**Background**

Builders of end-of-line packing cells lift cartons and sacks from a conveyor and stack them on pallets. They need a floor-mounted, four-axis palletizing robot arm to build into their own cells. They add the gripper, the fences and the cell's control. The arm's drive cabinet is supplied separately.

**Goals**

- Payload 50 kg, gripper included; cartons up to 600 x 400 mm.
- Reach 2,300 mm from the waist's axis to the tool's axis.
- At 1.5 m from the waist's axis, the tool face works from 300 to 1,600 mm above the floor.
- The load stays level throughout.
- Speeds: waist 60°/s, the other driven axes 148°/s.
- Waist swing of at least 300°; the tool turns at least 270° either way.
- Repeatability within ±0.3 mm.
- The load is held when power fails.

**Constraints**

- 120 arms a year.
- Manufacturing cost of at most €24,000, without the cabinet.
- Mass of at most 750 kg. The base, with its connectors, fits within 750 x 650 mm and bolts to a concrete floor.
- Tool face to ISO 9409-1-100-6-M8.
- 400 V three-phase drives. Air at 6 bar through an 8 mm hose, and 24 V signals at 2 A, must reach the gripper.
- Dusty halls at 5 to 45 °C, two shifts a day. Lubricant must be changeable on site.
- Mechanical stops end the travel of the three main axes, also from full speed with full load.
- The maker assembles and tests in house and has machining centres, lathes, grinders, a welding bay, a press brake and a paint line. It buys castings, forgings, mouldings, printed parts, sheet blanks, gears, extrusions, heat treatment and electronics from regional suppliers.

# The design

**1. What the load asks**

The worst pose is full reach with the forearm level: 170 + 900 sin 80° + 1,015 + 230 = 2,301 mm. The payload then pulls on the shoulder drive with 490 N x 1.90 m = 0.93 kN m. With estimated link masses the total is about 2.9 kN m, and the elbow needs about 0.98 kN m. Each kilogram at the wrist costs 18.6 N m at the shoulder, so the outer end must be light.

**2. Keeping the load level**

A driven wrist pitch would need a fifth motor, reducer and amplifier, and the level would depend on their calibration. I use two parallelograms: turret, lower arm, rocker and rear link; then rocker, forearm, wrist housing and front link. The turret's anchor bracket and the wrist's horn repeat the rocker's pin offsets exactly.

The price is a folding limit. The front pins lie 343 mm from their pivots, 47° above level. With the forearm 35° up, the link's lever shrinks from 250 to 70 mm and the payload alone pulls 490 x 0.23 / 0.07 = 1.6 kN. The controller therefore stops the forearm at 35°, with a buffer at 36°.

**3. Where the elbow motor goes**

A motor on the turret with a drive rod would relieve the shoulder of the forearm's 0.98 kN m, and of 28 kg x 9.81 x 0.89 m = 0.24 kN m for the elbow's motor and reducer. It would also need another crank, rod and set of pivots beside the levelling links. The shoulder's reducer can carry both loads, so the elbow gets its own coaxial drive. A spring balancer is left out for the same reason: 2.9 kN m is under the reducer's rating, though by only 8% on estimated masses.

The rocker turns on two 190 x 240 x 24 bearings round a hollow steel journal, and the servo sits 80 mm deep inside it. Mounted on the journal's end, the servo would stand out 80 mm further.

**4. Four drives**

All reducers are bought cycloidal units, whose main bearings also carry the joint. This saves separate slewing rings and serves the cost limit.

| Axis | Needed | Reducer, rated / peak | Servo x ratio x 80% | Motor at full speed |
|---|---|---|---|---|
| Waist | acceleration | 1,960 / 4,900 N m | 3,765 N m | 1,345 rpm |
| Shoulder | 2.9 kN m | 3,136 / 7,840 N m | 3,612 N m | 3,182 of 3,500 rpm |
| Elbow | 0.98 kN m | 1,078 / 2,695 N m | 1,236 N m | 3,971 of 4,500 rpm |
| Tool | acceleration | 167 / 412 N m | 387 N m | 2,985 of 3,000 rpm |

- **Waist:** I estimate the loaded arm at about 650 kg m² at full reach, so rated torque reaches 60°/s in about 0.35 s. The tilting moment goes into the reducer's main bearings; the supplier must confirm their rating.
- **Tool:** a 50 kg carton of 600 x 400 mm has 2.2 kg m², so 167 N m is ample.
- **Brakes:** the shoulder's holds 72 x 129 = 9.3 kN m and the elbow's 19.6 x 161 = 3.2 kN m, each about three times gravity.

**5. Cables through the middle of the waist**

A coaxial waist motor would push the harness outside, where a swing of 350° would wrap it round the base. A hollow reducer leaves the centre free. The servo stands 170 mm off the axis and drives through 28 and 108 teeth of module 2.5. Their 0.16 mm of backlash shrinks through the reducer to 0.16 / 135 / 34.86 x 2,301 = 0.08 mm at the tool.

The cables and air hose hang loose in a fixed tube of 56 mm bore. More than half a metre of them takes the twist, about 340° a metre, so they must be torsion types rated for 360° a metre. Glands or clips hold the harness on both sides of each arm joint, with a slack loop between.

From the ports on the wrist housing, 168 mm off the tool's axis, a coiled 8 mm hose and a coiled signal cable lead on to the gripper. Both are packed with the arm. A full turn at that radius takes 1,056 mm, and with the drop of 167 mm to the tool face √(1,056² + 167²) = 1,069 mm, so both stretch to 1.5 m. Straight leads of that length would hang down among the cartons. The cell builder fixes their ends to the gripper below the ports, with the tool at zero.

**6. Iron near the floor, aluminium at the tip**

At 120 a year, patterns pay off against cutting, welding and stress-relieving box sections. Nine pieces are sand cast with mostly 1.5° of draft and 3 mm of stock on machined faces.

- **Base, turret, anchor bracket:** cast iron, since mass near the floor costs the drives little.
- **Lower arm:** ductile iron, a hollow box with 11 mm walls, about 121 mm wide at its waist. Even if the shoulder's whole peak torque reached that section, 7,840 N m over about 170 cm³ is 46 MPa, against a yield of about 250 MPa in the softer grades. Fatigue at core holes and fillets is still to be calculated.
- **Forearm, rocker, links:** ductile iron. The forearm is a box 80 mm wide; the links are ribbed I-sections.
- **Wrist housing:** aluminium A356 in T6, because of its lever to the shoulder.

The four link pivots have 20 mm ground pins and preloaded taper roller bearings, so play doesn't tilt the load.

Eight M16 anchors hold the foot. With the arm to the side, the shoulder's peak torque asks 7,840 / (0.446 x 4) = 4.4 kN of each on average. Sideways inertia and emergency stops come on top and must be added before the anchors are chosen.

**7. Stops where there is little room**

- **Waist:** a dog on the turret meets a steel nose on the base at 175.5°. I leave out a pad, which keeps the full 350° of swing but lets the nose bend in a crash; it is then renewed. How far it bends under 650 x 1.05² / 2 = 0.36 kJ, plus the motor's share, must be worked out first.
- **Shoulder, forward:** the loaded arm falls this way, so this stop has a 50 x 50 mm buffer and a heel against tipping. The buffer has little energy in reserve, and its force curve is an estimate. Under a falling load that isn't enough: a larger one must be chosen from a measured curve, for full speed and load, and its block and screws checked for the force. It may take room from the backward lean, but not from the 80° that full reach needs.
- **Shoulder, backward, and elbow:** small blocks with 20 mm buffers. They are meant for peak torque plus gravity and an overrun at jogging speed; whether pads and screws bear the shoulder's 7,840 / 0.184 = 43 kN has yet to be checked by a sum. From full speed the brakes must act first. These stops need buffers with a longer stroke, sized for 148°/s with full load. Room for them may cost some backward lean, but the elbow must keep −20 to 80° for the 300 mm height and full reach.
- **Forearm against rocker:** a 50 mm buffer. With the elbow lifting and the shoulder leaning back, the forearm meets it at 2 x 148 = 296°/s; buffer and rear link must be sized for that before release.

**How the pieces are made**

- Castings: each joint's main seats are machined in as few set-ups as possible, so axes stay parallel or square.
- Journal, pins, caps, tool flange and cable tube: turned; bearing seats ground.
- Waist gears: hobbed from tempered steel; only the pinion's teeth are hardened.
- Stops: milled from bar.
- Plates, clamp rings, washer and gaskets: laser cut, with no tooling to pay for.
- Cable bushes: printed in PA12.
- Bought: servos, reducers, bearings, seals, buffers, glands, clips, connectors, the gripper's coiled leads, screws.

**Order of assembly**

1. Fit the centre gear to the waist reducer, and the reducer to the upturned turret.
2. Press the cable tube into the base, lower the turret over it, and screw the carrier from below.
3. Fit the waist servo with its pinion, the shoulder reducer and servo, the shoulder's stops, then the lower arm.
4. Build the forearm with its reducer, journal and stops, and screw it to the lower arm.
5. Add the rocker, elbow servo, rear link and anchor bracket.
6. Build the wrist aside, pin it on, and fit the front link.
7. Fit the waist stop, harness, battery board and plates. Fill with grease, test the brakes, and zero axes 1 to 3 with an 8 mm pin through reamed holes.

For service, each gear room has a grease inlet and outlet, and the servos unscrew from outside. The shoulder's and elbow's brakes leave with their servos, so a hoist holds the arm meanwhile, and only one of the two servos is out at a time. The load is set down, the lower arm stands upright and the forearm level, and a sling for 500 kg goes round the forearm 750 mm from the elbow. Even with the load still on, either joint would pull on it with only 0.98 / 0.75 = 1.3 kN. Without the load's 490 N x 1.015 m = 0.50 kN m, the arm still leans forward into the sling with 0.48 kN m. The 8 mm zero pin can't do this: at the shoulder it would bridge a gap of 52 mm and bend under 0.98 / 0.203 = 4.8 kN. If a motor fails in another pose, the hoist must first bring the arm to this one.

**Check against the brief**

| Target | Verdict |
|---|---|
| 50 kg at 2,300 mm | Reach met: 2,301 mm, with shoulder and elbow both at the end of their travel. Load not yet shown: estimated gravity leaves 8 to 9% of the rated torque in hand at both, so the links must be weighed and the torques reworked |
| 300 to 1,600 mm high at 1.5 m | Met: up to 1,826 mm; 300 mm needs the elbow at −20° of its −25° |
| Load level | Met by geometry |
| 60 and 148°/s | Met on motor speed, at the tool axis by 0.5%; lifting at full speed and reach asks 2.9 x 2.58 / 0.8 = 9.4 kW of the 7.5 kW shoulder motor and 3.2 kW of the 3 kW elbow motor, short overloads to be tested once the motors' curves show 28 N m at 3,182 rpm and 7.6 N m at 3,971 rpm |
| Waist 300°, tool ±270° | Met: 350°, ±360° |
| ±0.3 mm | To be tested, with each point approached from one side; from both, the waist reducer's lost motion of up to 1 arc minute alone gives 2,301 x 0.00029 = 0.67 mm |
| Load held without power | Met by calculation; each brake is tested |
| Mass 750 kg | Met: 660 kg |
| Base 750 x 650 mm | Met: 672 x 560 mm with sockets |
| Tool face, air, signals | Met: pilot bore, threads, dowel hole and the rim of 125 mm follow the standard; air and signals reach the gripper through the coiled leads packed with the arm, whose wear is to be tested |
| 5 to 45 °C, dust, two shifts | To be tested, after working out the reducers' life from the duty cycle and the motors' torque at 45 °C, as most are rated at 40 °C; grease can be changed on site |
| Stops from full speed | Missed for the shoulder, both ways, and the elbow's own stops; to be worked out and then tested for waist and rocker, and for the forward shoulder once it has its larger buffer |
| €24,000 | Not costed, so open until suppliers' prices are added up; served by four drives instead of five, bearings inside the reducers, and sand castings |

Trade-offs I accept:

- The elbow has its full lift only when the shoulder leans forward.
- The journal's spigot may have 0.04 mm of play, so its bore is gauged on every forearm.
- The shoulder's cable loop must be watched through full travel on the first arm.

To the buyer: the model that follows doesn't yet have the new buffers for the shoulder and elbow. It can't be released without them.

design.py (build123d, millimetres) builds the pieces and their assembly, and ends with product, the parts list, where each made piece names the folder of its shop programs. Its other words: bodies: what moves as one, the first standing still; joins: how the copies of a body hold; joints: a tree, each at 0 in the pose drawn; loops: pins that close a linkage; couples: gears, screws, belts and cables; cables: drawn only; order: each copy with the way it comes from, and how far; show: about six seconds of the product at work; stands: false if it is held, hung or bolted down; mounted: what a wall, door or bench holds; carries: the load of its use; yearly: how many are made in a year; spec: the ratings, loads, sizes and flows of such a product; drives: what moves each axis; tools: tool points with their payload; unit: two parts of one bought reducer or screw. Part 1 of 4:

FILE: design.py
"""A four-axis palletizing robot, 50 kg at 2300 mm.

The arm reaches along -x. Castings of the arm are drawn lying on their side: X forward, Y up, Z across (the product's y).
"""
from collections import namedtuple
from functools import cache
from itertools import accumulate
from math import acos, atan2, cos, degrees, hypot, pi, radians, sin, sqrt, tan

from build123d import *


# ---------------------------------------------------------------- Skeleton
SHOULDER_OUT, SHOULDER_HIGH = 170, 570
LOWER_ARM, FOREARM = 900, 1015
WRIST_OUT, WRIST_DROP = 230, 185
FRONT_PIN, REAR_PIN = (235, 250), (-445, 210)  # from the elbow; the wrist's horn and the anchor bracket repeat them
SHOULDER = Vector(-SHOULDER_OUT, 0, SHOULDER_HIGH)
ELBOW = SHOULDER + (0, 0, LOWER_ARM)
WRIST = ELBOW + (-FOREARM, 0, 0)

# ---------------------------------------------------------------- Shop sizes
DRAFT, STOCK, LEAD_IN = 1.5, 3, 0.8
EDGE_BREAK = 0.4  # on every cut edge that a hand meets: by a chamfer mill on the castings, by tumbling on small pieces
FIT = 0.02  # play of a pilot in its H7 bore
PRESS, K5, M5, H7 = 0.04, 0.01, 0.03, 0.02  # grip of a P7 seat on a roller bearing's cup, of a k5 and of a large m5 journal in a ball bearing; play of a large H7 seat
PITCH = {3: 0.5, 4: 0.7, 5: 0.8, 6: 1, 8: 1.25, 10: 1.5, 12: 1.75, 16: 2}
CORE_DRILL = {3: 2.5, 4: 3.3, 5: 4.2, 6: 5, 8: 6.8, 10: 8.5, 12: 10.2, 16: 14}
CLEARANCE = {3: 3.4, 4: 4.5, 5: 5.5, 6: 6.6, 8: 9, 10: 11, 12: 13.5, 16: 17.5}
HEAD = {3: 5.5, 4: 7, 5: 8.5, 6: 10, 8: 13, 10: 16, 12: 18, 16: 24}
HEAD_SEAT = {4: 7.5, 5: 9.5, 6: 11, 8: 14, 10: 17.5, 12: 19, 16: 26}
HEX_KEY = {3: 2.5, 4: 3, 5: 4, 6: 5, 8: 6, 10: 8, 12: 10, 16: 14}
DRILL_POINT = 140


def polar(r, angle):
    return r * cos(radians(angle)), r * sin(radians(angle))


def ring(pcd, count, start=0):
    return tuple(polar(pcd / 2, start + 360 * k / count) for k in range(count))


def clusters(r, *angles):
    """Three groups of screws between a reducer's crankshafts."""
    return tuple(polar(r, middle + a) for middle in (30, 150, 270) for a in angles)


def grid(width, height):
    return [(sx * width / 2, sy * height / 2) for sx, sy in ((1, 1), (-1, 1), (-1, -1), (1, -1))]


# ---------------------------------------------------------------- Bought drives: nominal sizes of their types, with their insides
Servo = namedtuple("Servo", "square corner flute flange_t body length pilot pcd screw shaft shaft_l shoulder key end_tap")
LARGE_SERVO = Servo(176, 232, 42, 18, 340, 340, 114.3, 200, 12, 35, 79, 8, (10, 8, 56), 8)  # 180 frame
SMALL_SERVO = Servo(130, 164, 30, 12, 180, 222, 110, 145, 8, 22, 40, 6, (6, 6, 25), 6)  # 130 frame
# z = 0 is the flange's seat and +z the output side; taps: (thread, depth, places) in the output face; a dowel (diameter, length) clocks the case, and another the carrier
Reducer = namedtuple("Reducer", "flange flange_t nose spigot spigot_l out carrier screw screws taps crank_r pinion hollow dowel case_dowel carrier_dowel")
# The pilot centres each of them, so the dowel is a diamond pin: its shank is pressed into the made piece, and its head bears on two narrow lands, which
# lie across the line to the pilot. Along that line the holes may then be 0.19 apart (0.17 on the small pin)
Diamond = namedtuple("Diamond", "d length head land")
DOWEL_PRESS = 0.02  # grip of its ground shank in the reamed hole, which keeps the lands from turning
DOWEL, SMALL_DOWEL, DOWEL_SUNK, DOWEL_RELIEF = Diamond(8, 20, 7.92, 1.5), Diamond(5, 12, 4.92, 1), 0.5, (0.3, 1)
WAIST_RV = Reducer(347, 30, 300, 296, 44, 50, 280, 10, ring(324, 24, 7.5), ((16, 28, clusters(105, -22, 0, 22)),), 96, 100, 88, DOWEL, polar(162, 0), polar(105, 68))
SHOULDER_RV = Reducer(325, 30, 276, 284, 31, 92, 256, 12, ring(304, 16), ((10, 21, clusters(114, -31.5, -19, -6.5, 6.5, 19, 31.5)), (16, 30, clusters(90, -10, 10))), 62, 26, 55, DOWEL, polar(152, 168.75), polar(114, 70))
ELBOW_RV = Reducer(244, 17, 184, 184, 18, 70, 166, 12, ring(226, 12, 15), ((12, 21, clusters(69, -17.5, 0, 17.5) + clusters(50, -12, 12)),), 35, 20, 35, DOWEL, polar(113, 270), polar(69, 66))
WRIST_RV = Reducer(145, 20, 122, 124, 8, 57, 106, 6, ring(135, 16, 11.25), ((10, 15, clusters(42, -14, 14)),), 29, 20, 35, SMALL_DOWEL, polar(67.5, 0), polar(24, 30))

# ---------------------------------------------------------------- Ranges, stops and zero holes
WAIST_RANGE, SHOULDER_RANGE, ELBOW_RANGE, FLANGE_RANGE = (-175, 175), (-25, 80), (-25, 80), (-360, 360)
FOREARM_LIFT = 35  # above level: the front parallelogram would fold at 47 degrees
OVERRUN, WAIST_OVERRUN = 1, 0.5  # each stop is met so many degrees beyond its range
STOP_BLOCK, STOP_SCREWS, STOP_THREAD = (58, 36, 60), [(-14, 0), (14, 0)], 35
SHEAR_SLEEVE = (13, 21, 20)  # ISO 8752 spring pin round each screw of a stop, half in the block and half in the casting
Buffer = namedtuple("Buffer", "d high thread from_end")  # from_end: of its block
BUFFER, BUFFER_PLATE, BUFFER_STUD, SPARE_FROM_END = Buffer(40, 20, 8, 20), 2, 16, 44
# The loaded arm falls toward the shoulder's rear stop, which therefore has a larger buffer, and a heel that keeps it from tipping
LARGE_BUFFER, HEEL_L, HEEL_H = Buffer(50, 50, 10, 25), 42, 26
LONG_BUFFER = BUFFER._replace(high=50)  # for the rocker: its stroke keeps the blow under what the bowed rear link bears
Lug = namedtuple("Lug", "root tip half taper touch")  # radii of its root and tip, half width at the root, lean of its flanks, radius at which a buffer meets it
SHOULDER_LUG, ELBOW_LUG = Lug(134, 221, 37, 15, 196), Lug(95, 164, 37, 17, 149)
SHOULDER_LUG_Y, ELBOW_LUG_Y = (-118, -82), (-100, -72)
HOOK_T, HOOK_BELOW, HOOK_Y, HOOK_GUSSET = 34, 30, (-134, -70), (-60, -290)  # the elbow's lower stop: its wall, and where its gusset runs into the arm
# Axes 1 to 3 are at zero when a pin goes through a pair of reamed holes; axis 4 when a gauge on the tool face finds the hole under the cup
ZERO_D, SHOULDER_ZERO, ELBOW_ZERO = 8, (0, -203), (151, 0)
WAIST_ZERO, WRIST_ZERO = (-10, 204), (88, 0)

# ---------------------------------------------------------------- Base
FOOT_FRONT, FOOT_REAR, FOOT_SIDE, FOOT_CORNER = -280, 337, 280, 106
FOOT_UNDER, FOOT_TOP, PAD_TOP, PAD, SOLE = 6, 33, 38, 106, 158
ANCHOR_D, ANCHOR_EDGE, ANCHOR_ALONG = 18, 32, 82  # M16 floor anchors
CONE_FOOT_R, CONE_TOP_R, CONE_TOP, DECK_UNDER, BASE_WALL = 207, 180, 160, 126, 13
REAR_BOX_X, REAR_FACE, REAR_BOX_W, REAR_BOX_TOP, TUNNEL_W, TUNNEL_TOP = 255, 358, 320, 163, 232, 150
BOX_BLOCK_H = 30
SIDE_BOX_W, SIDE_FACE, SIDE_BOX_TOP = 238, 258, 150
REAR_WINDOW, REAR_PLATE, REAR_MID = (250, 90), (300, 132, 5), 88
SIDE_WINDOW, SIDE_LID, SIDE_MID = (160, 64), (204, 98, 2), 94
GASKET, GASKET_SET = 3, 2  # foam, as cut and as squeezed
WAIST_SEAT = 156  # the carrier's face, sunk into the deck
TUBE_D, TUBE_BORE, TUBE_SEAT, TUBE_LAND = 65, 56, 62, 62
WAIST_STOP_AT, WAIST_STOP_SEAT, WAIST_STOP_BLOCK, WAIST_STOP_NOSE = (327, 0), 176, (38, 48, 56), 74
WAIST_STOP_FOOT, WAIST_FOOT_H = 70, 32  # a foot runs across to the second screw
WAIST_STOP_SCREWS = [(0, 0), (0, WAIST_STOP_FOOT)]

# ---------------------------------------------------------------- Turret
TURRET_SEAT = WAIST_SEAT + WAIST_RV.out
RIM_Z, RIM_R, RIM_T, DISC_R, DISC_TOP, TURRET_WALL = 256, 205, 14, 192, 345, 16
HOUSING_R, HOUSING_NEAR, HOUSING_FAR = 183, -25, 100
SHOULDER_SEAT, SHOULDER_SERVO_SEAT, SERVO_WALL = 17, 103, 31
WEB_NEAR, WEB_FAR, WEB_BLEND, NECK_NEAR, NECK_FAR, NECK_FOOT, NECK_BLEND = -14, 18, 20, -19, 92, (-112, 3), 12
SHOULDER_RECESS, NECK_WALL = SHOULDER_RV.flange + 3, 26
NECK_ROOM_TOP = SHOULDER_HIGH - SHOULDER_RECESS / 2 - NECK_WALL  # the neck is cored from the gear room, to a full wall under the reducer's recess
ZERO_BOSS_R, ZERO_BOSS_NEAR, NECK_RIB, NECK_RIB_NEAR = 14, -30, (-46, -34), -28
DOG_R, DOG_HALF, DOG_FLANK, DOG_Z = 252, 12.5, 22, 214
MODULE, PINION_TEETH, GEAR_TEETH, BACKLASH = 2.5, 28, 108, 0.08
GEAR_Z, GEAR_FACE, GEAR_SEAT, GEAR_WEB, GEAR_BORE = 290, 22, 294, 14, 86
GEAR_SCREWS = ring(106, 8)
GEAR_BEARING, GEAR_BEARING_Z, GEAR_FLOAT = (80, 100, 10), (241, 318), 0.3  # two 61816, in the reducer's carrier and in the turret
TUBE_SEAL, TUBE_SEAL_Z = (TUBE_LAND, 80, 8), 338
WAIST_CENTRES = MODULE * (PINION_TEETH + GEAR_TEETH) / 2
WAIST_SERVO_ANGLE, WAIST_SERVO_SEAT = 66, 468
PINION_BEARING, PINION_BEARING_Z = (55, 80, 13), 331  # 61911
STOP_SEAT = -62
BRACKET_SCREWS = [(-335, -192), (-335, -158), (-258, -127), (-310, -85)]  # from the shoulder
BRACKET_DOWELS, BRACKET_DIAMOND = [(-280, -124), (-308, -186)], Diamond(8, 40, 7.98, 1.5)  # a round dowel places the bracket, and a diamond pin clocks it

# ---------------------------------------------------------------- Lower arm
ARM_HUBS, ARM_FLANK, ARM_WALL = (141, 108), 1520, 11
ARM_INNER, ARM_PARTING, ARM_CREASE, ARM_FACE, ARM_FACET = -102, -118, -244, -278, 18  # at the shoulder
ARM_TAPER = 2.5  # the outer face leans in toward the elbow
SHOULDER_OUTPUT = SHOULDER_SEAT - SHOULDER_RV.out
ELBOW_SEAT = -28
ELBOW_OUTPUT = ELBOW_SEAT - ELBOW_RV.out
ELBOW_SKIRT = -68
SHOULDER_SCREW_SEAT, ELBOW_SCREW_SEAT = -128, -131
ARM_PAD, ARM_PADS = (76, 40, 14), [(226, -276), (644, -265)]  # for a hose clamp: width, length and corner; place along the arm, and top
ARM_PORTS, ARM_PORT_D = (275, 450, 625), 64  # core prints; the outer two are cable ways

# ---------------------------------------------------------------- Forearm
FORE_HUBS, FORE_FLANK, FORE_WALL = (133, 52), 5600, 9
FORE_MID, FORE_HALF, FORE_RIM, FORE_PANEL = -20, 40, 12, 6
FORE_HOLES = [(250, 76, 82), (818, 38, 60)]  # along, near diameter, far diameter
FORE_PADS = (150, 590, 862)
FORE_EYE_HALF = 42
FORE_HUB_NEAR, FORE_HUB_FAR = FORE_EYE = FORE_MID - FORE_EYE_HALF, FORE_MID + FORE_EYE_HALF
ELBOW_STOP_SEAT = -38
FOLD_TOUCH = -42  # where a buffer on the forearm's far side meets the rocker's front eye
JOURNAL_FLOOR, ELBOW_SERVO_SEAT, JOURNAL_FLANGE, JOURNAL_FLANGE_D, JOURNAL_POCKET = -5, 12, 36, 250, 168
JOURNAL_SCREWS = ring(226, 12)
ROCKER_BEARING, ROCKER_FAR = (190, 240, 24), 92  # two 61838
RING_NIP = 0.7  # they stand so far out of hub and journal, so that both rings clamp even the narrowest pair
ROCKER_BEARING_Y = ROCKER_FAR + RING_NIP - 2 * ROCKER_BEARING[2]
INNER_RING, OUTER_RING, RING_T = (168, 202), (228, 266), 5
INNER_RING_SCREWS, OUTER_RING_SCREWS = ring(179, 8, 22.5), ring(253, 8, 22.5)

# ---------------------------------------------------------------- Rocker, links and their pivots
EYE_L, EYE_GAP, CAP_T, CAP_PILOT, CAP_HOLLOW = 42, 2, 9, 2, 7
FRONT_EYE_R, REAR_EYE_R, ROCKER_EYE_R = 39, 34, 41
FRONT_FIXED = 90  # the face of rocker and horn toward the front link
REAR_LINK_NEAR = WEB_NEAR + EYE_GAP
REAR_FIXED = REAR_LINK_NEAR + EYE_L + EYE_GAP  # the rocker's face toward the rear link
ROCKER_MID, ROCKER_HALF, ROCKER_HUB_R, ROCKER_HUB_NEAR = 76, 12, 136, 39
BAR_HALF, BAR_FLANGE, BAR_RIB = 13, 6, 5
FRONT_WEB, REAR_WEB = 8, 10  # the rear link's web feeds the nodes of its ribs as they freeze
LINK_BEARING, LINK_SEAL, LINK_NUT = (20, 42, 15), (28, 42, 4), (20, 32, 9.6)  # 32004, GUK 20
PIN_COLLAR, PIN_GRIP, BEARING_GAP = 7, 32, 2
FRONT_CAP, REAR_CAP, WRIST_CAP = (67, ring(55, 4)), (62, ring(51, 4, 45)), (76, ring(66, 8, 22.5))

# ---------------------------------------------------------------- Harness
# Its cables, each x, y and diameter: power and encoder of axes 3 and 4, then the gripper's air and signals
ARM_BUNDLE = [(4, 8, 10), (-5.5, 9, 7), (-3, -0.5, 10), (6.5, -1.5, 7), (3, -9.5, 8), (-5, -9.5, 6)]
WRIST_BUNDLE = [(x - 0.5, y + 4.5, d) for x, y, d in ARM_BUNDLE[2:]]
# Power and encoder of axes 1 and 2 in their clip; and all ten where they pass through axis 1
MOTOR_BUNDLE, ARM_BUNDLE_Y = [(8.5, 3, 14), (6, -9, 7), (-7.5, 3, 16), (-4, -9.5, 7)], -10.5
BUNDLE = [(8, 14, 14), (19.5, 4.5, 7), (-8.5, 14, 16), (-20.5, 3, 7)] + [(x, y + ARM_BUNDLE_Y, d) for x, y, d in ARM_BUNDLE]
TRUNK_Z, TUNNEL_FLOOR, GLAND_POSTS_X = 66, 21, 212
GLAND, GLAND_T, GLAND_SCREWS, GLAND_PORTS = (108, 72), 10, [(0, 45), (0, -45)], ARM_PORTS[::2]
BUSH_BORE, BUSH_MOUTH, BUSH_SPIGOT = 50, 8, (TUBE_BORE - 2, 15)  # a bush with a rounded mouth keeps the cables off each end of the tube
Clip = namedtuple("Clip", "bore high cables")  # high: of its middle
LARGE_CLIP, SMALL_CLIP, MOTOR_CLIP = Clip(32, 40, ARM_BUNDLE), Clip(26, 24, WRIST_BUNDLE), Clip(36, 23, MOTOR_BUNDLE)
CLIP_W, CLIP_STUD, INSERT_L, INSERT_NIP = 14, 8, 18, 0.4  # each clip squeezes a rubber insert, which grips every cable in a hole of its own
# Place, heading, and the turn of the insert. Both clips on the turret stand high, so that axis 1 twists a long run
TURRET_CLIP, WEB_CLIP = ((-140, 103), 100, 180), ((-205, 70), 90, 0)
ELBOW_CLIP, FOREARM_CLIP, WRIST_CLIP = ((165, -85), 45, 100), ((882, 0), 0, 80), ((35, -59), 55, -100)

# ---------------------------------------------------------------- Wrist
CUP_R, CUP_DEEP, CUP_WALL, CUP_LEAN, WRIST_SERVO_SEAT = 105, 106, 10, 1.2, -84
EAR_R, EAR_FACE, HORN_NEAR, HORN_LEAN = 56, 110, 62, 4.2
FAR_EAR_R, FAR_EAR_END, FAR_EAR_FACE = 47, 100, 94  # its cap is sunk, so that the front link passes beside it
WRIST_BEARING, WRIST_SEAL, WRIST_NUT = (35, 62, 18), (45, 62, 7), (30, 44, 10.7)  # 32007, GUK 30
WRIST_WASHER = (31, 50, 4)  # ISO 7092, hardened: spreads the nut's load over the aluminium
WRIST_NUT_SEAT, WRIST_CAP_PILOT, FAR_EAR_FIT = 70, 56, 14  # the washer lies on the seat; the pilot's bore takes the nut's socket, 53 across
GRIPPER_PORTS = [(112, -46), (112, -18)]  # air and signals, in the cup's far wall
TOOL_D = 125
TOOL_BORE, TOOL_SCREWS, TOOL_DOWEL = 63, ring(100, 6), polar(50, 90)  # ISO 9409-1-100-6-M8: pilot 63 H7, 6 x M8 and one 8 H7 on 100


# ================================================================ Ways of drawing
def outline(*corners):
    """A face through corners (x, y) or (x, y, radius)."""
    points, ends = [Vector(c[0], c[1]) for c in corners], []
    for k, (p, corner) in enumerate(zip(points, corners)):
        a, b = (points[k - 1] - p).normalized(), (points[(k + 1) % len(points)] - p).normalized()
        r, half = corner[2] if len(corner) > 2 else 0, radians(a.get_angle(b)) / 2
        ends.append((p + a * (r / tan(half)), p + (a + b).normalized() * (r / sin(half) - r), p + b * (r / tan(half))) if r else (p,))
    edges = []
    for here, there in zip(ends, ends[1:] + ends[:1]):
        if len(here) > 1:
            edges.append(Edge.make_three_point_arc(*here))
        edges.append(Edge.make_line(here[-1], there[0]))
    face = Face(Wire(edges))
    return face if face.normal_at().Z > 0 else -face


def patch(x0, x1, y0, y1, r=0):
    return outline((x0, y0, r), (x1, y0, r), (x1, y1, r), (x0, y1, r))


def disc(r, at=(0, 0)):
    return Face(Wire.make_circle(r)).moved(Location(at))


def waisted(hubs, length, flank, inset=0):
    """Two hubs along X, joined by hollow arcs of radius flank."""
    r0, r1, far = hubs[0] - inset, hubs[1] - inset, Vector(length, 0)
    a, b = hubs[0] + flank, hubs[1] + flank
    x = (a * a - b * b + length * length) / (2 * length)
    centre = Vector(x, sqrt(a * a - x * x))
    p, q = centre * (r0 / a), far + (centre - far) * (r1 / b)
    waist = centre + ((p + q) / 2 - centre).normalized() * (flank + inset)
    low_p, low_waist, low_q = (Vector(v.X, -v.Y) for v in (p, waist, q))
    arcs = (p, (-r0, 0), low_p), (low_p, low_waist, low_q), (low_q, (length + r1, 0), q), (q, waist, p)
    return Face(Wire([Edge.make_three_point_arc(*arc) for arc in arcs]))


def teardrop(r0, r1, apart, angle):
    """The hull of a circle at the origin and a smaller one that lies that far off."""
    t = degrees(acos((r0 - r1) / apart))
    far = Vector(polar(apart, angle))
    p, q = (Vector(polar(r0, angle + s * t)) for s in (1, -1))
    u, v = (far + Vector(polar(r1, angle + s * t)) for s in (1, -1))
    return Face(Wire([Edge.make_three_point_arc(p, polar(-r0, angle), q), Edge.make_line(q, v), Edge.make_three_point_arc(v, polar(apart + r1, angle), u), Edge.make_line(u, p)]))


def drawn(face, z0, z1, edge=0, lean=DRAFT):
    """The face drawn from z0 to z1, leaning in by the draft, with its last edge rounded."""
    with BuildPart() as body:
        extrude(face, amount=abs(z1 - z0), dir=(0, 0, 1))
        draft(body.faces().sort_by(Axis.Z)[1:-1], Plane.XY, lean)
        if edge:
            fillet(body.faces().sort_by(Axis.Z)[-1].edges(), edge)
    return (body.part if z1 > z0 else body.part.mirror(Plane.XY)).moved(Location((0, 0, z0)))


def parted(face, low, parting, high, edge=0, lean=DRAFT):
    """The face drawn both ways from the mould's parting."""
    return drawn(face, parting, low, edge, lean).fuse(drawn(face, parting, high, edge, lean))


def prism(face, z0, z1):
    return Solid.extrude(face.moved(Location((0, 0, z0))), (0, 0, z1 - z0))


def turned(*corners):
    """A round body about Z through corners (radius, z) or (radius, z, fillet)."""
    return Solid.revolve(Plane.XZ * outline(*corners), 360, Axis.Z)


def boss(r, at, low, parting, high, edge=0):
    """A round boss with draft both ways from the parting."""
    lean = tan(radians(DRAFT))
    middle = [(r, parting)] if low < parting < high else []
    body = turned((0, low), (r - lean * abs(parting - low), low, edge), *middle, (r - lean * abs(high - parting), high, edge), (0, high))
    return body.moved(Location(at))


def blend(r, at, z, way, size=6):
    """The fillet round a boss that rises that way from a face at z."""
    return turned((r - 3, z - way), (r + size + 1, z - way), (r + size + 1, z), (r, z, size), (r, z + way * (size + 1)), (r - 3, z + way * (size + 1))).moved(Location(at))


def sleeve(bore, d, z0, z1):
    return turned((bore / 2, z0), (d / 2, z0), (d / 2, z1), (bore / 2, z1))


def rod(d, z0, z1, at=(0, 0)):
    return prism(disc(d / 2, at), z0, z1)


def edges_at(body, *points):
    return [body.edges().sort_by_distance(point)[0] for point in points]


def lying(origin=(0, 0, 0)):
    """The frame of a piece of the arm: X forward, Y up, Z across."""
    return Plane(origin, x_dir=(-1, 0, 0), z_dir=(0, 1, 0))


def upper(z, at=(0, 0)):
    """A face that looks along +Z."""
    return Plane((*at, z))


def lower(z, at=(0, 0)):
    """A face that looks along -Z; its X is reversed."""
    return Plane((*at, z), x_dir=(-1, 0, 0), z_dir=(0, 0, -1))


def within(frame, plane):
    return Plane(frame.location * plane.location)


def flipped(spots):
    """The same places, as a face that looks along -Z has them."""
    return [(-x, y) for x, y in spots]


# ================================================================ Machined features
# Each lies on a plane whose normal points out of the metal.
Facing = namedtuple("Facing", "name plane size")  # size: a diameter, or (width, height)
Bore = namedtuple("Bore", "name plane steps")  # steps: (diameter, depth), each narrower and deeper than the last
Holes = namedtuple("Holes", "name plane spots d depth thread thread_depth seat seat_depth reamed fine", defaults=(0, 0, 0, 0, False, 0))  # fine: a pitch that isn't the coarse one


def tapped(name, plane, spots, thread, depth, through=False, fine=0, seat=(0, 0)):
    pitch, drill = (fine, thread - fine) if fine else (PITCH[thread], CORE_DRILL[thread])
    return Holes(name, plane, spots, drill, depth + (2.5 if through else 3) * pitch, thread, depth + 2 * pitch * through, *seat, fine=fine)


def grease_port(plane, spots, depth, sunk=0):
    """M10 x 1, for a DIN 906 plug or a grease nipple."""
    return tapped("grease port", plane, spots, 10, sunk + 10, fine=1, seat=(14 * bool(sunk), sunk))._replace(depth=depth)


def cleared(name, plane, spots, screw, depth, sunk=None):
    return Holes(name, plane, spots, CLEARANCE[screw], depth + 1, seat=HEAD_SEAT[screw] if sunk else 0, seat_depth=sunk or 0)


def reamed(name, plane, spots, d, depth):
    return Holes(name, plane, spots, d, depth, reamed=True)


def dowel_hole(name, plane, spot, rv):
    return reamed(name, plane, [spot], rv.dowel[0], rv.dowel[1] / 2 + 2)


def zero_hole(plane, spot, depth):
    return reamed("zero hole", plane, [spot], ZERO_D, depth)


def stop_screws(seat, spots=STOP_SCREWS, through=False):
    return tapped("stop screws", seat, spots, 12, STOP_THREAD, through, seat=(SHEAR_SLEEVE[1], SHEAR_SLEEVE[2] / 2))


def sleeve_seats(spots):
    """In a stop's underside, round its screw holes."""
    depth = SHEAR_SLEEVE[2] / 2 + 1
    return Holes("sleeve seats", lower(0), spots, CLEARANCE[12], depth + 1, seat=SHEAR_SLEEVE[1], seat_depth=depth)


def bore_profile(steps):
    """The wall of a stepped bore from its mouth down, with a lead-in at each step."""
    wall, top = [], 0
    for d, depth in steps:
        wall += [(d / 2 + LEAD_IN, -top), (d / 2, -top - LEAD_IN), (d / 2, -depth)]
        top = depth
    return wall


def hole_profile(holes):
    r, top = max(holes.d, holes.thread) / 2, -holes.seat_depth
    wall = [(holes.seat / 2, 0), (holes.seat / 2, top), (r, top)] if holes.seat else [(r + 0.4, 0), (r, -0.4)] if holes.reamed else [(r, 0)]
    if holes.thread:
        wall += [(r, -holes.thread_depth), (holes.d / 2, -holes.thread_depth)]
    return wall + [(holes.d / 2, -holes.depth), (0, -holes.depth - holes.d / 2 / tan(radians(DRILL_POINT / 2)))]


def removed(feature):
    """The metal that a feature takes away."""
    if isinstance(feature, Facing):
        size = feature.size
        area = patch(-size[0] / 2, size[0] / 2, -size[1] / 2, size[1] / 2, 9) if isinstance(size, tuple) else disc(size / 2)
        return [prism(area, 0, 3 * STOCK)]
    if isinstance(feature, Bore):
        wall = bore_profile(feature.steps)
        return [turned((0, 0), *wall, (0, wall[-1][1]))]
    hole = turned((0, 0), *hole_profile(feature))
    return [hole.moved(Location(spot)) for spot in feature.spots]


def machine(*features):
    """Cuts the features from the part that is being built: faces first, then bores and holes."""
    for kinds in (Facing, (Bore, Holes)):
        if cuts := [f.plane.location * cut for f in features if isinstance(f, kinds) for cut in removed(f)]:
            add(cuts, mode=Mode.SUBTRACT)


# ================================================================ Seats of the stop blocks
def buffer_reach(buffer):
    return STOP_BLOCK[1] / 2 + buffer.high


def stop_outline(back=STOP_BLOCK[1] / 2, rim=0, corner=3):
    """A block's footprint, which ends so far behind its screws."""
    return patch(-STOP_BLOCK[0] / 2 - rim, STOP_BLOCK[0] / 2 + rim, -back - rim, STOP_BLOCK[1] / 2 + rim, corner)


def lug_half(lug, r):
    return lug.half - (r - lug.root) * tan(radians(lug.taper))


def lug_outline(lug, corner):
    tip = lug_half(lug, lug.tip)
    return outline((lug.root, lug.half), (lug.root, -lug.half), (lug.tip, -tip, corner), (lug.tip, tip, corner))


def stop_seat(touch, looks, turn, z, way, buffer=BUFFER):
    """Y points to the buffer. A face through touch, which looks that way, lies flat on it after the turn."""
    out, up = Vector(polar(1, looks + turn)), Vector(0, 0, way)
    return Plane(Vector(touch).rotate(Axis.Z, turn) + out * buffer_reach(buffer) + (0, 0, z), x_dir=up.cross(out), z_dir=up)


def lug_seat(lug, side, turn, z, buffer=BUFFER):
    """For the flank on that side of a lug, which has turned so far from +X when it meets the buffer."""
    return stop_seat((lug.touch, side * lug_half(lug, lug.touch)), side * (90 - lug.taper), turn, z, -1, buffer)


def seat_pad(seat, depth, rim=1, back=STOP_BLOCK[1] / 2):
    return seat.location * drawn(stop_outline(back, rim, 4 + rim), -depth, STOCK)


# On the turret, for the lug under the lower arm; on the forearm, for the lug on the lower arm's front, and for the rocker
FRONT_STOP = lug_seat(SHOULDER_LUG, 1, -90 - SHOULDER_RANGE[0] + OVERRUN, STOP_SEAT)
REAR_STOP = lug_seat(SHOULDER_LUG, -1, -90 - SHOULDER_RANGE[1] - OVERRUN, STOP_SEAT, LARGE_BUFFER)
ELBOW_STOP = lug_seat(ELBOW_LUG, -1, -ELBOW_RANGE[1] - OVERRUN, ELBOW_STOP_SEAT)
FOLD_STOP = stop_seat(Vector(FRONT_PIN) + polar(ROCKER_EYE_R, FOLD_TOUCH), FOLD_TOUCH, -FOREARM_LIFT - OVERRUN, FORE_HUB_FAR, 1, LONG_BUFFER)
# Where the elbow block's second buffer meets the hook on the lower arm's back
HOOK = (ELBOW_STOP.origin - ELBOW_STOP.y_dir * buffer_reach(BUFFER)).rotate(Axis.Z, ELBOW_RANGE[0] - OVERRUN)


# ================================================================ Base
FOOT_MID, FOOT_LONG = (FOOT_FRONT + FOOT_REAR) / 2, FOOT_REAR - FOOT_FRONT
ANCHORS = [(FOOT_MID + x, y) for a, b in ((ANCHOR_EDGE, ANCHOR_ALONG), (ANCHOR_ALONG, ANCHOR_EDGE)) for x, y in grid(FOOT_LONG - 2 * a, 2 * (FOOT_SIDE - b))]
REAR_PLANE = Plane((REAR_FACE, 0, REAR_MID), x_dir=(0, 1, 0), z_dir=(1, 0, 0))
SIDE_PLANE = lying((0, SIDE_FACE, SIDE_MID))
REAR_SCREWS = grid(REAR_PLATE[0] - 24, REAR_PLATE[1] - 22) + [(0, s * (REAR_PLATE[1] - 22) / 2) for s in (1, -1)]
SIDE_SCREWS = grid(SIDE_LID[0] - 20, SIDE_LID[1] - 20)
WAIST_STOP_PLANE, POST_TOP = upper(WAIST_STOP_SEAT, WAIST_STOP_AT), REAR_BOX_TOP + BOX_BLOCK_H
BASE_PLUG = Plane((0, -189, 142), x_dir=(1, 0, 0), z_dir=(0, -1, 0))
BASE_PLUG_REACH = -BASE_PLUG.origin.Y - WAIST_RV.crank_r
EARTH_PLANE = Plane((280, 114, 60), x_dir=(0, 0, 1), z_dir=(1, 0, 0))  # a boss in the connector box


def cross(corner, reach=500):
    """The foot's area less a square at each corner."""
    x0, x1, y = FOOT_FRONT + corner, FOOT_REAR - corner, FOOT_SIDE - corner
    return outline((x0, -reach), (x1, -reach), (x1, -y, 6), (reach, -y), (reach, y), (x1, y, 6), (x1, reach), (x0, reach), (x0, y, 6), (-reach, y), (-reach, -y), (x0, -y, 6))


@cache
def base_outside():
    foot = patch(FOOT_FRONT, FOOT_REAR, -FOOT_SIDE, FOOT_SIDE, FOOT_CORNER)
    with BuildPart() as base:
        add(parted(foot, -STOCK, FOOT_UNDER, PAD_TOP))
        add(drawn(cross(PAD), PAD_TOP + 1, FOOT_TOP, lean=8), mode=Mode.SUBTRACT)
        add(drawn(cross(SOLE), -STOCK - 1, FOOT_UNDER, lean=8), mode=Mode.SUBTRACT)
        add(turned((0, FOOT_TOP - 5), (CONE_FOOT_R + 14, FOOT_TOP - 5), (CONE_FOOT_R + 14, FOOT_TOP), (CONE_FOOT_R, FOOT_TOP, 14), (CONE_TOP_R, CONE_TOP + STOCK), (0, CONE_TOP + STOCK)))
        add(drawn(patch(REAR_BOX_X, REAR_FACE + 6, -REAR_BOX_W / 2, REAR_BOX_W / 2, 10), FOOT_UNDER, REAR_BOX_TOP, 4, 1.2))
        add(drawn(patch(60, REAR_BOX_X + 20, -TUNNEL_W / 2, TUNNEL_W / 2), FOOT_UNDER + 4, TUNNEL_TOP, 12))
        add(drawn(patch(-SIDE_BOX_W / 2, SIDE_BOX_W / 2, 60, SIDE_FACE + 6, 10), FOOT_UNDER + 4, SIDE_BOX_TOP, 4, 1.2))
        # Block on the connector box, post for the zero hole, seat of the waist stop, and the grease boss
        add(drawn(patch(295, 345, -104, -72, 4), REAR_BOX_TOP - 2, POST_TOP, 2, 4))
        add(drawn(disc(15, WAIST_ZERO), SIDE_BOX_TOP - 2, POST_TOP, 2, 4))
        add(drawn(patch(-25, 27, -30, WAIST_STOP_FOOT + 30, 6).moved(Location(WAIST_STOP_AT)), REAR_BOX_TOP - 2, WAIST_STOP_SEAT + STOCK, lean=5))
        add(drawn(patch(-13, 13, BASE_PLUG.origin.Y - 0.5, -160, 4), 100, CONE_TOP - 5, 3))
    return base.part


@cache
def base_room():
    """Under the deck, through the tunnel into the connector box, and into the battery box."""
    wall, rear, side = BASE_WALL, REAR_WINDOW, SIDE_WINDOW
    with BuildPart() as room:
        add(turned((0, -30), (CONE_FOOT_R - wall - 2, -30), (CONE_FOOT_R - wall - 2, FOOT_TOP), (CONE_TOP_R - wall + 6, DECK_UNDER, 12), (0, DECK_UNDER)))
        add(drawn(patch(100, REAR_BOX_X + 30, wall - TUNNEL_W / 2, TUNNEL_W / 2 - wall, 8), TUNNEL_FLOOR, DECK_UNDER - 4, 8))
        add(drawn(patch(REAR_BOX_X + wall, REAR_FACE - 20, wall - REAR_BOX_W / 2, REAR_BOX_W / 2 - wall, 8), FOOT_UNDER + wall, REAR_BOX_TOP - wall, 5))
        # The battery box rises above the deck's underside only outside the cone, clear of the carrier screws' seats
        for start, top in ((100, DECK_UNDER - 4), (CONE_TOP_R + 5, DECK_UNDER + 7)):
            add(drawn(patch(wall - SIDE_BOX_W / 2, SIDE_BOX_W / 2 - wall, start, SIDE_FACE - 17, 8), FOOT_TOP - 4, top, 5))
        add(REAR_PLANE.location * prism(patch(-rear[0] / 2, rear[0] / 2, -rear[1] / 2, rear[1] / 2, 12), -30, 20))
        add(SIDE_PLANE.location * prism(patch(-side[0] / 2, side[0] / 2, -side[1] / 2, side[1] / 2, 10), -30, 15))
        add(rod(TUBE_SEAT - 2 * STOCK - 2, DECK_UNDER - 5, CONE_TOP + 30))
        # Two posts for the harness's gland, a beam from wall to wall under the waist stop, and the earth boss
        add(drawn(patch(-27, 29, 5 - REAR_BOX_W / 2, REAR_BOX_W / 2 - 5, 4).moved(Location(WAIST_STOP_AT)), REAR_BOX_TOP, WAIST_STOP_SEAT - STOP_THREAD, 3, 6), mode=Mode.SUBTRACT)
        add([prism(patch(GLAND_POSTS_X - 16, GLAND_POSTS_X, y - 9, y + 9, 2), 0, TRUNK_Z + 12) for _, y in GLAND_SCREWS], mode=Mode.SUBTRACT)
        add(EARTH_PLANE.location * rod(20, -20, 0), mode=Mode.SUBTRACT)
    return room.part


BASE_SOLES = [Facing("sole", lower(0, (FOOT_MID + x, y)), (SOLE + 20, SOLE + 20)) for x, y in grid(FOOT_LONG - SOLE, 2 * FOOT_SIDE - SOLE)]
BASE_UNDER = [
    cleared("carrier screws", lower(DECK_UNDER), [(x, -y) for x, y in WAIST_RV.taps[0][2]], 16, WAIST_SEAT - DECK_UNDER, sunk=2),
    tapped("bush screws", lower(DECK_UNDER), GLAND_SCREWS, 5, 8),
]
BASE_TOP = [
    Facing("deck", upper(CONE_TOP), 2 * CONE_TOP_R + 10),
    Facing("stop seat", within(WAIST_STOP_PLANE, upper(0, (0, WAIST_STOP_FOOT / 2))), (66, WAIST_STOP_FOOT + 70)),
    Bore("carrier pilot and tube seat", upper(CONE_TOP), [(WAIST_RV.carrier + H7, CONE_TOP - WAIST_SEAT), (TUBE_SEAT, CONE_TOP - DECK_UNDER + 1)]),
    stop_screws(WAIST_STOP_PLANE, WAIST_STOP_SCREWS, through=True),
    dowel_hole("carrier dowel", upper(WAIST_SEAT), (WAIST_RV.carrier_dowel[0], -WAIST_RV.carrier_dowel[1]), WAIST_RV),
    zero_hole(upper(POST_TOP), WAIST_ZERO, 20),
    Holes("grease way", upper(WAIST_SEAT), [(0, -WAIST_RV.crank_r)], 6, WAIST_SEAT - BASE_PLUG.origin.Z),  # opens under a crankshaft, inside the O-ring
]
BASE_REAR = [Facing("plate seat", REAR_PLANE, (REAR_BOX_W + 20, 190)), tapped("plate screws", REAR_PLANE, REAR_SCREWS, 5, 12)]
BASE_EARTH = tapped("earth screw", EARTH_PLANE, [(0, 0)], 6, 13, seat=(22, 2))  # its seat stays bare
BASE_GLAND = tapped("gland screws", Plane((GLAND_POSTS_X, 0, TRUNK_Z), x_dir=(0, 0, 1), z_dir=(1, 0, 0)), GLAND_SCREWS, 5, 8)
BASE_SIDE = [Facing("lid seat", within(SIDE_PLANE, upper(0, (0, 8))), (SIDE_BOX_W + 20, 120)), tapped("lid screws", SIDE_PLANE, SIDE_SCREWS, 5, 9)]
BASE_ANCHORS = Holes("anchor holes", upper(PAD_TOP), ANCHORS, ANCHOR_D, PAD_TOP + 1)
BASE_GREASE = grease_port(BASE_PLUG, [(0, 0)], BASE_PLUG_REACH + 3)


def make_base():
    with BuildPart() as base:
        add(base_outside())
        add(base_room(), mode=Mode.SUBTRACT)
        machine(*BASE_SOLES, *BASE_UNDER, *BASE_TOP, *BASE_REAR, *BASE_SIDE, BASE_EARTH, BASE_GLAND, BASE_ANCHORS, BASE_GREASE)
    return base.part


# ================================================================ Turret
AT_SHOULDER = lying(SHOULDER)
WAIST_SERVO_AT = polar(WAIST_CENTRES, WAIST_SERVO_ANGLE)
PEDESTAL = Plane((*WAIST_SERVO_AT, WAIST_SERVO_SEAT), x_dir=(*polar(1, WAIST_SERVO_ANGLE), 0), z_dir=(0, 0, 1))
TURRET_PLUGS = [(18, -138), (-88, -104), (132, 40)]  # they also take the fixture's screws
BRACKET_SEAT_LOW, BRACKET_SEAT_HIGH = -206, -26


def servo_flange(servo, grow=0):
    half, cut = servo.square / 2 + grow, (servo.corner + 2 * grow) / sqrt(2) - servo.square / 2 - grow
    return outline(*[corner for sx, sy in grid(2, 2) for corner in ([(sx * half, sy * cut), (sx * cut, sy * half)] if sx == sy else [(sx * cut, sy * half), (sx * half, sy * cut)])])


def neck_blend():
    """The fillet between the neck and the turret's top."""
    with BuildPart() as foot:
        add(prism(patch(-300, 100, -200, 200), DISC_TOP - 8, DISC_TOP))
        add(prism(patch(SHOULDER.X - NECK_FOOT[1], SHOULDER.X - NECK_FOOT[0], NECK_NEAR, NECK_FAR, 6), DISC_TOP, DISC_TOP + NECK_BLEND + 1))
        fillet(foot.faces().filter_by(Plane.XY).sort_by(Axis.Z)[1].inner_wires()[0].edges(), NECK_BLEND)
        add(rod(2 * DISC_R - 20, DISC_TOP - 6, SHOULDER_HIGH), mode=Mode.INTERSECT)
    return foot.part


def stop_brace(seat, back, tie, plan, reach, root):
    """Under a stop block. On its buffer's side, where the blow pulls, it slopes down gently through tie. It stands out to the radius reach, and its far side runs back to the housing through root."""
    long, deep, clear = STOP_BLOCK[0] / 2 + 2, 95, HOUSING_R - 4
    with BuildPart() as slopes:
        extrude(Plane.YZ * outline((-back - 2, -1), *tie, (tie[-1][0], -deep - 1), (-back - 2 - deep, -deep)), amount=200, both=True)
        extrude(Plane.XZ * outline((-long - deep, -deep), (long + deep, -deep), (long - 2, 1), (2 - long, 1)), amount=250, both=True, mode=Mode.INTERSECT)
    with BuildPart() as brace:
        add([parted(plan, STOP_SEAT, 0, 30) & (seat.location * slopes.part), seat_pad(seat, 6, back=back)])
        add(turned((clear - 12, HOUSING_NEAR + 1), (clear, HOUSING_NEAR + 1, 6), (clear + 1, STOP_SEAT - 6), (reach, STOP_SEAT - 6), (reach, STOP_SEAT + 10), (reach - 13, -18), *root), mode=Mode.INTERSECT)
    return brace.part

@cache
def turret_outside():
    floor = DISC_TOP - SHOULDER_HIGH - 4
    with BuildPart() as shoulder:
        add(boss(HOUSING_R, (0, 0), HOUSING_NEAR, 0, HOUSING_FAR, 5))
        add(turned((0, HOUSING_FAR - 5), (124, HOUSING_FAR - 5), (120, SHOULDER_SERVO_SEAT + STOCK), (0, SHOULDER_SERVO_SEAT + STOCK)))
        # The neck, a closed box, with its chin, and the rear web with the harness window
        neck = outline((0, -60), (150, -96), (97, -184, 8), (NECK_FOOT[1] + 14, -190, 14), (NECK_FOOT[1] - 6, floor - 20), (NECK_FOOT[0], floor - 20), (NECK_FOOT[0], -130))
        add(parted(neck, NECK_NEAR, 0, NECK_FAR, 4))
        # On its near face, the boss of the zero hole and a rib from the housing down to the disc
        add(drawn(disc(ZERO_BOSS_R, SHOULDER_ZERO), NECK_NEAR + 12, ZERO_BOSS_NEAR, 2, 3))
        add(drawn(patch(*NECK_RIB, floor, 10 - HOUSING_R), NECK_NEAR + 1, NECK_RIB_NEAR, 2, 5))
        with BuildSketch() as web:
            add(outline((-100, floor), (-100, 150), (-211, 109, 20), (-240, 26), (-351, -80, 70), (-351, floor)))
            add(outline((-128, floor - 2), (-128, -150, 12), (-165, -105, 20), (-225, -105, 20), (-225, -165, 10), (-275, -165, 20), (-275, floor - 2)), mode=Mode.SUBTRACT)
        add(parted(web.face(), WEB_NEAR - STOCK, 0, WEB_FAR))
        # A relief under the bracket's seat
        add(prism(patch(-360, -270, floor - 2, BRACKET_SEAT_LOW + 4), WEB_NEAR - 10, WEB_NEAR + 1), mode=Mode.SUBTRACT)
        # Lifting lug and clamp lug
        add(parted(outline((10, 165), (92, 150), (72, 280, 6), (32, 280, 6)), HOUSING_NEAR + 4, 0, HOUSING_NEAR + 34))
        add(drawn(patch(-58, -22, 160, 222, 5), 0, 24))
        # The front stop's brace runs back into the neck. The rear one stands on the web and runs on round the housing as a rib, with a blend behind it
        add(stop_brace(FRONT_STOP, STOP_BLOCK[1] / 2, [(20, -1), (208, -94)], outline((147, -92), (168, -189, 5), (126, -199, 8), (30, -196, 5), (30, -150)), 252, [(HOUSING_R - 16, 26)]))
        rib = outline((-128, 120), (-213, 112, 10), (-277, 84, 8), (-249, 16, 40), (-219, -24, 40), (-208, -98, 20), (-164, -102, 20), (-116, -160), (-106, -130))
        add(stop_brace(REAR_STOP, HEEL_L, [(90, -1, 150), (220, -37)], rib, 294, [(236, WEB_FAR), (HOUSING_R - 16, WEB_FAR)]))
        add(blend(HOUSING_R - 1, (0, 0), WEB_FAR, 1, WEB_BLEND) & prism(outline((0, 0), polar(400, 150), polar(400, 208)), 0, HOUSING_FAR))
    with BuildPart() as turret:
        add(turned((0, TURRET_SEAT - STOCK), (WAIST_RV.flange / 2, TURRET_SEAT - STOCK), (WAIST_RV.flange / 2 + 2, RIM_Z - 3), (WAIST_RV.flange / 2 + 5, RIM_Z), (RIM_R, RIM_Z),
                   (RIM_R - 0.5, RIM_Z + RIM_T, 3), (DISC_R, RIM_Z + RIM_T, 5), (DISC_R - 2, DISC_TOP, 4), (0, DISC_TOP)))
        add(drawn(patch(-100, 100, -215, 215, 5), RIM_Z, RIM_Z + RIM_T - 3, 2))
        dog = [(-160, 34), (-206, 28), (DOG_FLANK - DOG_R, DOG_HALF, 12), (-DOG_R, DOG_HALF, 3)]
        add(parted(outline(*dog, *[(x, -y, *r) for x, y, *r in dog[::-1]]), DOG_Z, RIM_Z, RIM_Z + RIM_T + 2, lean=1))
        # Pads on the disc's front
        for angle, low, high in ((178, 292, 326), (188, 292, 326), (198, 292, 326), (210, 296, 324)):
            add(prism(patch(DISC_R - 10, DISC_R + 12, -7, 7, 2).rotate(Axis.Z, angle), low, high))
        add(drawn(patch(150, RIM_R + 6, -30, 30, 5).rotate(Axis.Z, 208), RIM_Z, RIM_Z + RIM_T - 5))
        add(prism(patch(150, 186, -24, 24, 3).rotate(Axis.Z, 208), DOG_Z, RIM_Z + 2))
        add(AT_SHOULDER.location * shoulder.part)
        add(neck_blend())
        # Room for the waist servo beside the housing, and its pedestal
        add(PEDESTAL.location * prism(patch(-102, 100, -100, 100, 12), -50, 400), mode=Mode.SUBTRACT)
        add(turned((0, RIM_Z + 4), (72, RIM_Z + 4, 8), (72, WAIST_SERVO_SEAT - 50, 20), (86, WAIST_SERVO_SEAT - 22), (0, WAIST_SERVO_SEAT - 22)).moved(Location(WAIST_SERVO_AT)))
        add(PEDESTAL.location * prism(servo_flange(LARGE_SERVO, 2), -26, STOCK))
    return turret.part


@cache
def turret_rooms():
    """The waist's gear room with the pinion's shaft and the neck's hollow, and the shoulder reducer's seat."""
    top, mouth = DISC_TOP - TURRET_WALL, WAIST_RV.spigot / 2 - STOCK
    with BuildPart() as waist:
        add(turned((0, TURRET_SEAT - 40), (mouth, TURRET_SEAT - 40), (mouth, RIM_Z - 6), (DISC_R - 20, RIM_Z + 24), (DISC_R - 20, top - 7), (DISC_R - 27, top),
                   (70, top), (62, GEAR_BEARING_Z[1] - STOCK), (28, GEAR_BEARING_Z[1] - STOCK), (28, DISC_TOP + 10), (0, DISC_TOP + 10)))
        seat, wall, pilot = PINION_BEARING[1] / 2 - STOCK, PINION_BEARING_Z + PINION_BEARING[2] + 3, LARGE_SERVO.pilot / 2
        add(turned((0, RIM_Z + 18), (54, RIM_Z + 18, 8), (54, top, 4), (seat, top), (seat, wall), (pilot + 2, wall, 5), (pilot + 2, WAIST_SERVO_SEAT - 16), (pilot - STOCK, WAIST_SERVO_SEAT - 11),
                   (pilot - STOCK, WAIST_SERVO_SEAT + 20), (0, WAIST_SERVO_SEAT + 20)).moved(Location(WAIST_SERVO_AT)))
        add(drawn(patch(SHOULDER.X - NECK_FOOT[1] + NECK_WALL, SHOULDER.X - NECK_FOOT[0] - NECK_WALL, NECK_NEAR + NECK_WALL, NECK_FAR - NECK_WALL, 18), top - 2, NECK_ROOM_TOP, 12))
    recess, spigot, pilot = SHOULDER_RV.flange / 2 - 2, SHOULDER_RV.spigot / 2 - STOCK, LARGE_SERVO.pilot / 2 - STOCK
    back = SHOULDER_SERVO_SEAT - SERVO_WALL
    shoulder = turned((0, HOUSING_NEAR - 25), (recess, HOUSING_NEAR - 25), (recess, SHOULDER_SEAT - STOCK), (spigot, SHOULDER_SEAT - STOCK), (spigot, back - 8), (spigot - 8, back),
                      (pilot, back), (pilot, SHOULDER_SERVO_SEAT + 20), (0, SHOULDER_SERVO_SEAT + 20))
    return waist.part, AT_SHOULDER.location * shoulder


def servo_seat(plane, servo, depth, tap):
    return [Bore("servo pilot", plane, [(servo.pilot + H7, depth)]), tapped("servo screws", plane, ring(servo.pcd, 4, 45), servo.screw, tap)]


GEAR_RELIEF = GEAR_BEARING_Z[1] + GEAR_BEARING[2] + 1.5  # the shoulder touches the outer ring alone
TURRET_UNDER = [
    Facing("reducer seat", lower(TURRET_SEAT), WAIST_RV.flange + 12),
    Bore("reducer spigot", lower(TURRET_SEAT), [(WAIST_RV.spigot + H7, RIM_Z - TURRET_SEAT)]),
    Facing("bearing boss", lower(GEAR_BEARING_Z[1]), 140),
    Bore("gear bearing", lower(GEAR_BEARING_Z[1]), [(GEAR_BEARING[1], GEAR_BEARING[2] + GEAR_FLOAT)]),
    Facing("relief", lower(GEAR_RELIEF), GEAR_BEARING[1] - 6),
    Bore("tube seal", lower(GEAR_RELIEF), [(TUBE_SEAL[1], TUBE_SEAL_Z - GEAR_RELIEF), (TUBE_LAND + 4, DISC_TOP - GEAR_RELIEF + 1)]),
    tapped("case screws", lower(TURRET_SEAT), WAIST_RV.screws, WAIST_RV.screw, 23),
    dowel_hole("case dowel", lower(TURRET_SEAT), *flipped([WAIST_RV.case_dowel]), WAIST_RV),
]
TURRET_STOPS = [within(AT_SHOULDER, seat) for seat in (FRONT_STOP, REAR_STOP)]
STOP_FACE, HEEL_OVER = (STOP_BLOCK[0] + 5, STOP_BLOCK[1] + 8), HEEL_L - STOP_BLOCK[1] / 2
TURRET_NEAR = [
    Facing("stop seat", TURRET_STOPS[0], STOP_FACE),
    Facing("stop seat", within(TURRET_STOPS[1], upper(0, (0, -HEEL_OVER / 2))), (STOP_FACE[0], STOP_FACE[1] + HEEL_OVER)),
    Facing("bracket seat", within(AT_SHOULDER, lower(WEB_NEAR, (-292, (BRACKET_SEAT_LOW + BRACKET_SEAT_HIGH) / 2))), (140, BRACKET_SEAT_HIGH - BRACKET_SEAT_LOW)),
    Bore("reducer seat", within(AT_SHOULDER, lower(HOUSING_NEAR)), [(SHOULDER_RECESS, SHOULDER_SEAT - HOUSING_NEAR), (SHOULDER_RV.spigot + H7, SHOULDER_SEAT - HOUSING_NEAR + SHOULDER_RV.spigot_l + 4)]),
    Bore("servo pilot", within(AT_SHOULDER, lower(SHOULDER_SERVO_SEAT - SERVO_WALL)), [(LARGE_SERVO.pilot + H7, SERVO_WALL + STOCK + 1)]),
    tapped("case screws", within(AT_SHOULDER, lower(SHOULDER_SEAT)), SHOULDER_RV.screws, SHOULDER_RV.screw, 23),
    dowel_hole("case dowel", within(AT_SHOULDER, lower(SHOULDER_SEAT)), SHOULDER_RV.case_dowel, SHOULDER_RV),
    *[stop_screws(seat) for seat in TURRET_STOPS],
    tapped("clip stud", within(AT_SHOULDER, lower(HOUSING_NEAR)), flipped(TURRET_CLIP[:1]), 8, CLIP_STUD + 2),
    tapped("bracket screws", within(AT_SHOULDER, lower(WEB_NEAR)), flipped(BRACKET_SCREWS), 12, WEB_FAR - WEB_NEAR, through=True),
    reamed("bracket dowels", within(AT_SHOULDER, lower(WEB_NEAR)), flipped(BRACKET_DOWELS), 8, WEB_FAR - WEB_NEAR + 2),
    Holes("lifting eye", within(AT_SHOULDER, lower(HOUSING_NEAR + 4)), flipped([(52, 236)]), 20, 31),
]
SHOULDER_SERVO_PLANE = within(AT_SHOULDER, upper(SHOULDER_SERVO_SEAT))
TURRET_FAR = [Facing("servo seat", SHOULDER_SERVO_PLANE, 250), *servo_seat(SHOULDER_SERVO_PLANE, LARGE_SERVO, 1, 20), grease_port(SHOULDER_SERVO_PLANE, [(0, 108)], SERVO_WALL + 1)]
TURRET_TOP = [
    Facing("servo seat", PEDESTAL, (192, 186)), *servo_seat(PEDESTAL, LARGE_SERVO, 16, 22),
    Bore("pinion bearing", upper(PINION_BEARING_Z + PINION_BEARING[2] + 3, WAIST_SERVO_AT), [(PINION_BEARING[1], PINION_BEARING[2] + 6)]),
]
TURRET_GREASE = grease_port(upper(DISC_TOP), TURRET_PLUGS, TURRET_WALL + 1)
TURRET_BUSH = tapped("bush screws", upper(DISC_TOP), GLAND_SCREWS, 5, 8)
WEB_CLIP_HOLE = tapped("clip stud", within(AT_SHOULDER, upper(WEB_FAR)), WEB_CLIP[:1], 8, CLIP_STUD + 2)
TURRET_ZEROS = [zero_hole(lower(RIM_Z), *flipped([WAIST_ZERO]), RIM_T + 1), zero_hole(within(AT_SHOULDER, lower(ZERO_BOSS_NEAR)), SHOULDER_ZERO, 20)]


def make_turret():
    with BuildPart() as turret:
        add(turret_outside())
        add(turret_rooms(), mode=Mode.SUBTRACT)
        machine(*TURRET_UNDER, *TURRET_NEAR, *TURRET_FAR, *TURRET_TOP, TURRET_GREASE, TURRET_BUSH, WEB_CLIP_HOLE, *TURRET_ZEROS)
    return turret.part


# ================================================================ Seats of the link pivots
def cap_screws(plane, cap):
    return tapped("cap screws", plane, cap[1], 4, 10)


def pin_seat(inner, outer, cap, r):
    """An eye that holds a pin: the features of the face toward the link, and of the face under the cap."""
    length = (outer.origin - inner.origin).length
    steps = [(LINK_BEARING[1], length - PIN_GRIP), (LINK_BEARING[0], length + STOCK + 1)]
    return [Facing("eye", inner, 2 * r + 8)], [Facing("eye", outer, 2 * r + 8), Bore("pin seat", outer, steps), cap_screws(outer, cap)]


def bearing_seat(inner, outer, cap, r):
    """A link's eye: two cups against a shoulder. The features of the sealed face, and of the face under the cap."""
    d, width = LINK_BEARING[1] - PRESS, LINK_BEARING[2]
    sealed = PIN_COLLAR - EYE_GAP + width
    return ([Facing("eye", inner, 2 * r + 8), Bore("cup and seal seat", inner, [(d, sealed), (LINK_BEARING[1] - 6, sealed + BEARING_GAP + 3)])],
            [Facing("eye", outer, 2 * r + 8), Bore("cup seat", outer, [(d, EYE_L - sealed - BEARING_GAP)]), cap_screws(outer, cap)])


# ================================================================ Anchor bracket (origin on the shoulder's axis)
BRACKET_NEAR = WEB_NEAR - EYE_L
BRACKET_MID = WEB_NEAR - 14
BRACKET_FOOT = DISC_TOP - SHOULDER_HIGH + 3


@cache
def bracket_casting():
    with BuildPart() as bracket:
        body = outline((-292, BRACKET_FOOT, 4), (-362, BRACKET_FOOT, 8), (-358, -112, 120), (-472, 196, 5), (-418, 218, 5), (-308, -50, 60), (-230, -105, 15), (-230, -160, 6), (-292, -160, 24))
        add(parted(body, BRACKET_NEAR + 4, BRACKET_MID, WEB_NEAR + STOCK, 2.5))
        add(boss(REAR_EYE_R, REAR_PIN, BRACKET_NEAR - STOCK, BRACKET_MID, WEB_NEAR + STOCK + 1))
        add(drawn(outline((-320, -45, 5), (-372, -58, 5), (-449, 158, 5), (-408, 170, 5)), BRACKET_NEAR + 3, BRACKET_NEAR + 12, 2, 6), mode=Mode.SUBTRACT)
    return bracket.part


BRACKET_PIVOT = pin_seat(upper(WEB_NEAR, REAR_PIN), lower(BRACKET_NEAR, REAR_PIN), REAR_CAP, REAR_EYE_R)[1]
BRACKET_BACK = [
    Facing("back", upper(WEB_NEAR, (-355, 12)), (270, 490)),
    *[reamed("dowel", upper(WEB_NEAR), [spot], 8, depth) for spot, depth in zip(BRACKET_DOWELS, (EYE_L - 2, 23))],
]
BRACKET_SCREWS_SUNK = cleared("screws", lower(BRACKET_NEAR + 4), flipped(BRACKET_SCREWS), 12, EYE_L, sunk=14)
BRACKET_FRONT = [*BRACKET_PIVOT, BRACKET_SCREWS_SUNK]


def make_anchor_bracket():
    with BuildPart() as bracket:
        add(bracket_casting())
        machine(*BRACKET_BACK, *BRACKET_FRONT)
    return bracket.part


# ================================================================ Lower arm (origin on the shoulder's axis)
ARM_TOP = (0, LOWER_ARM)
ARM_PLUGS = [(lower(SHOULDER_SCREW_SEAT), [(0, 100)]), (lower(ELBOW_SCREW_SEAT, ARM_TOP), [(0, 68)])]
ELBOW_FLOOR = ELBOW_SCREW_SEAT + 7
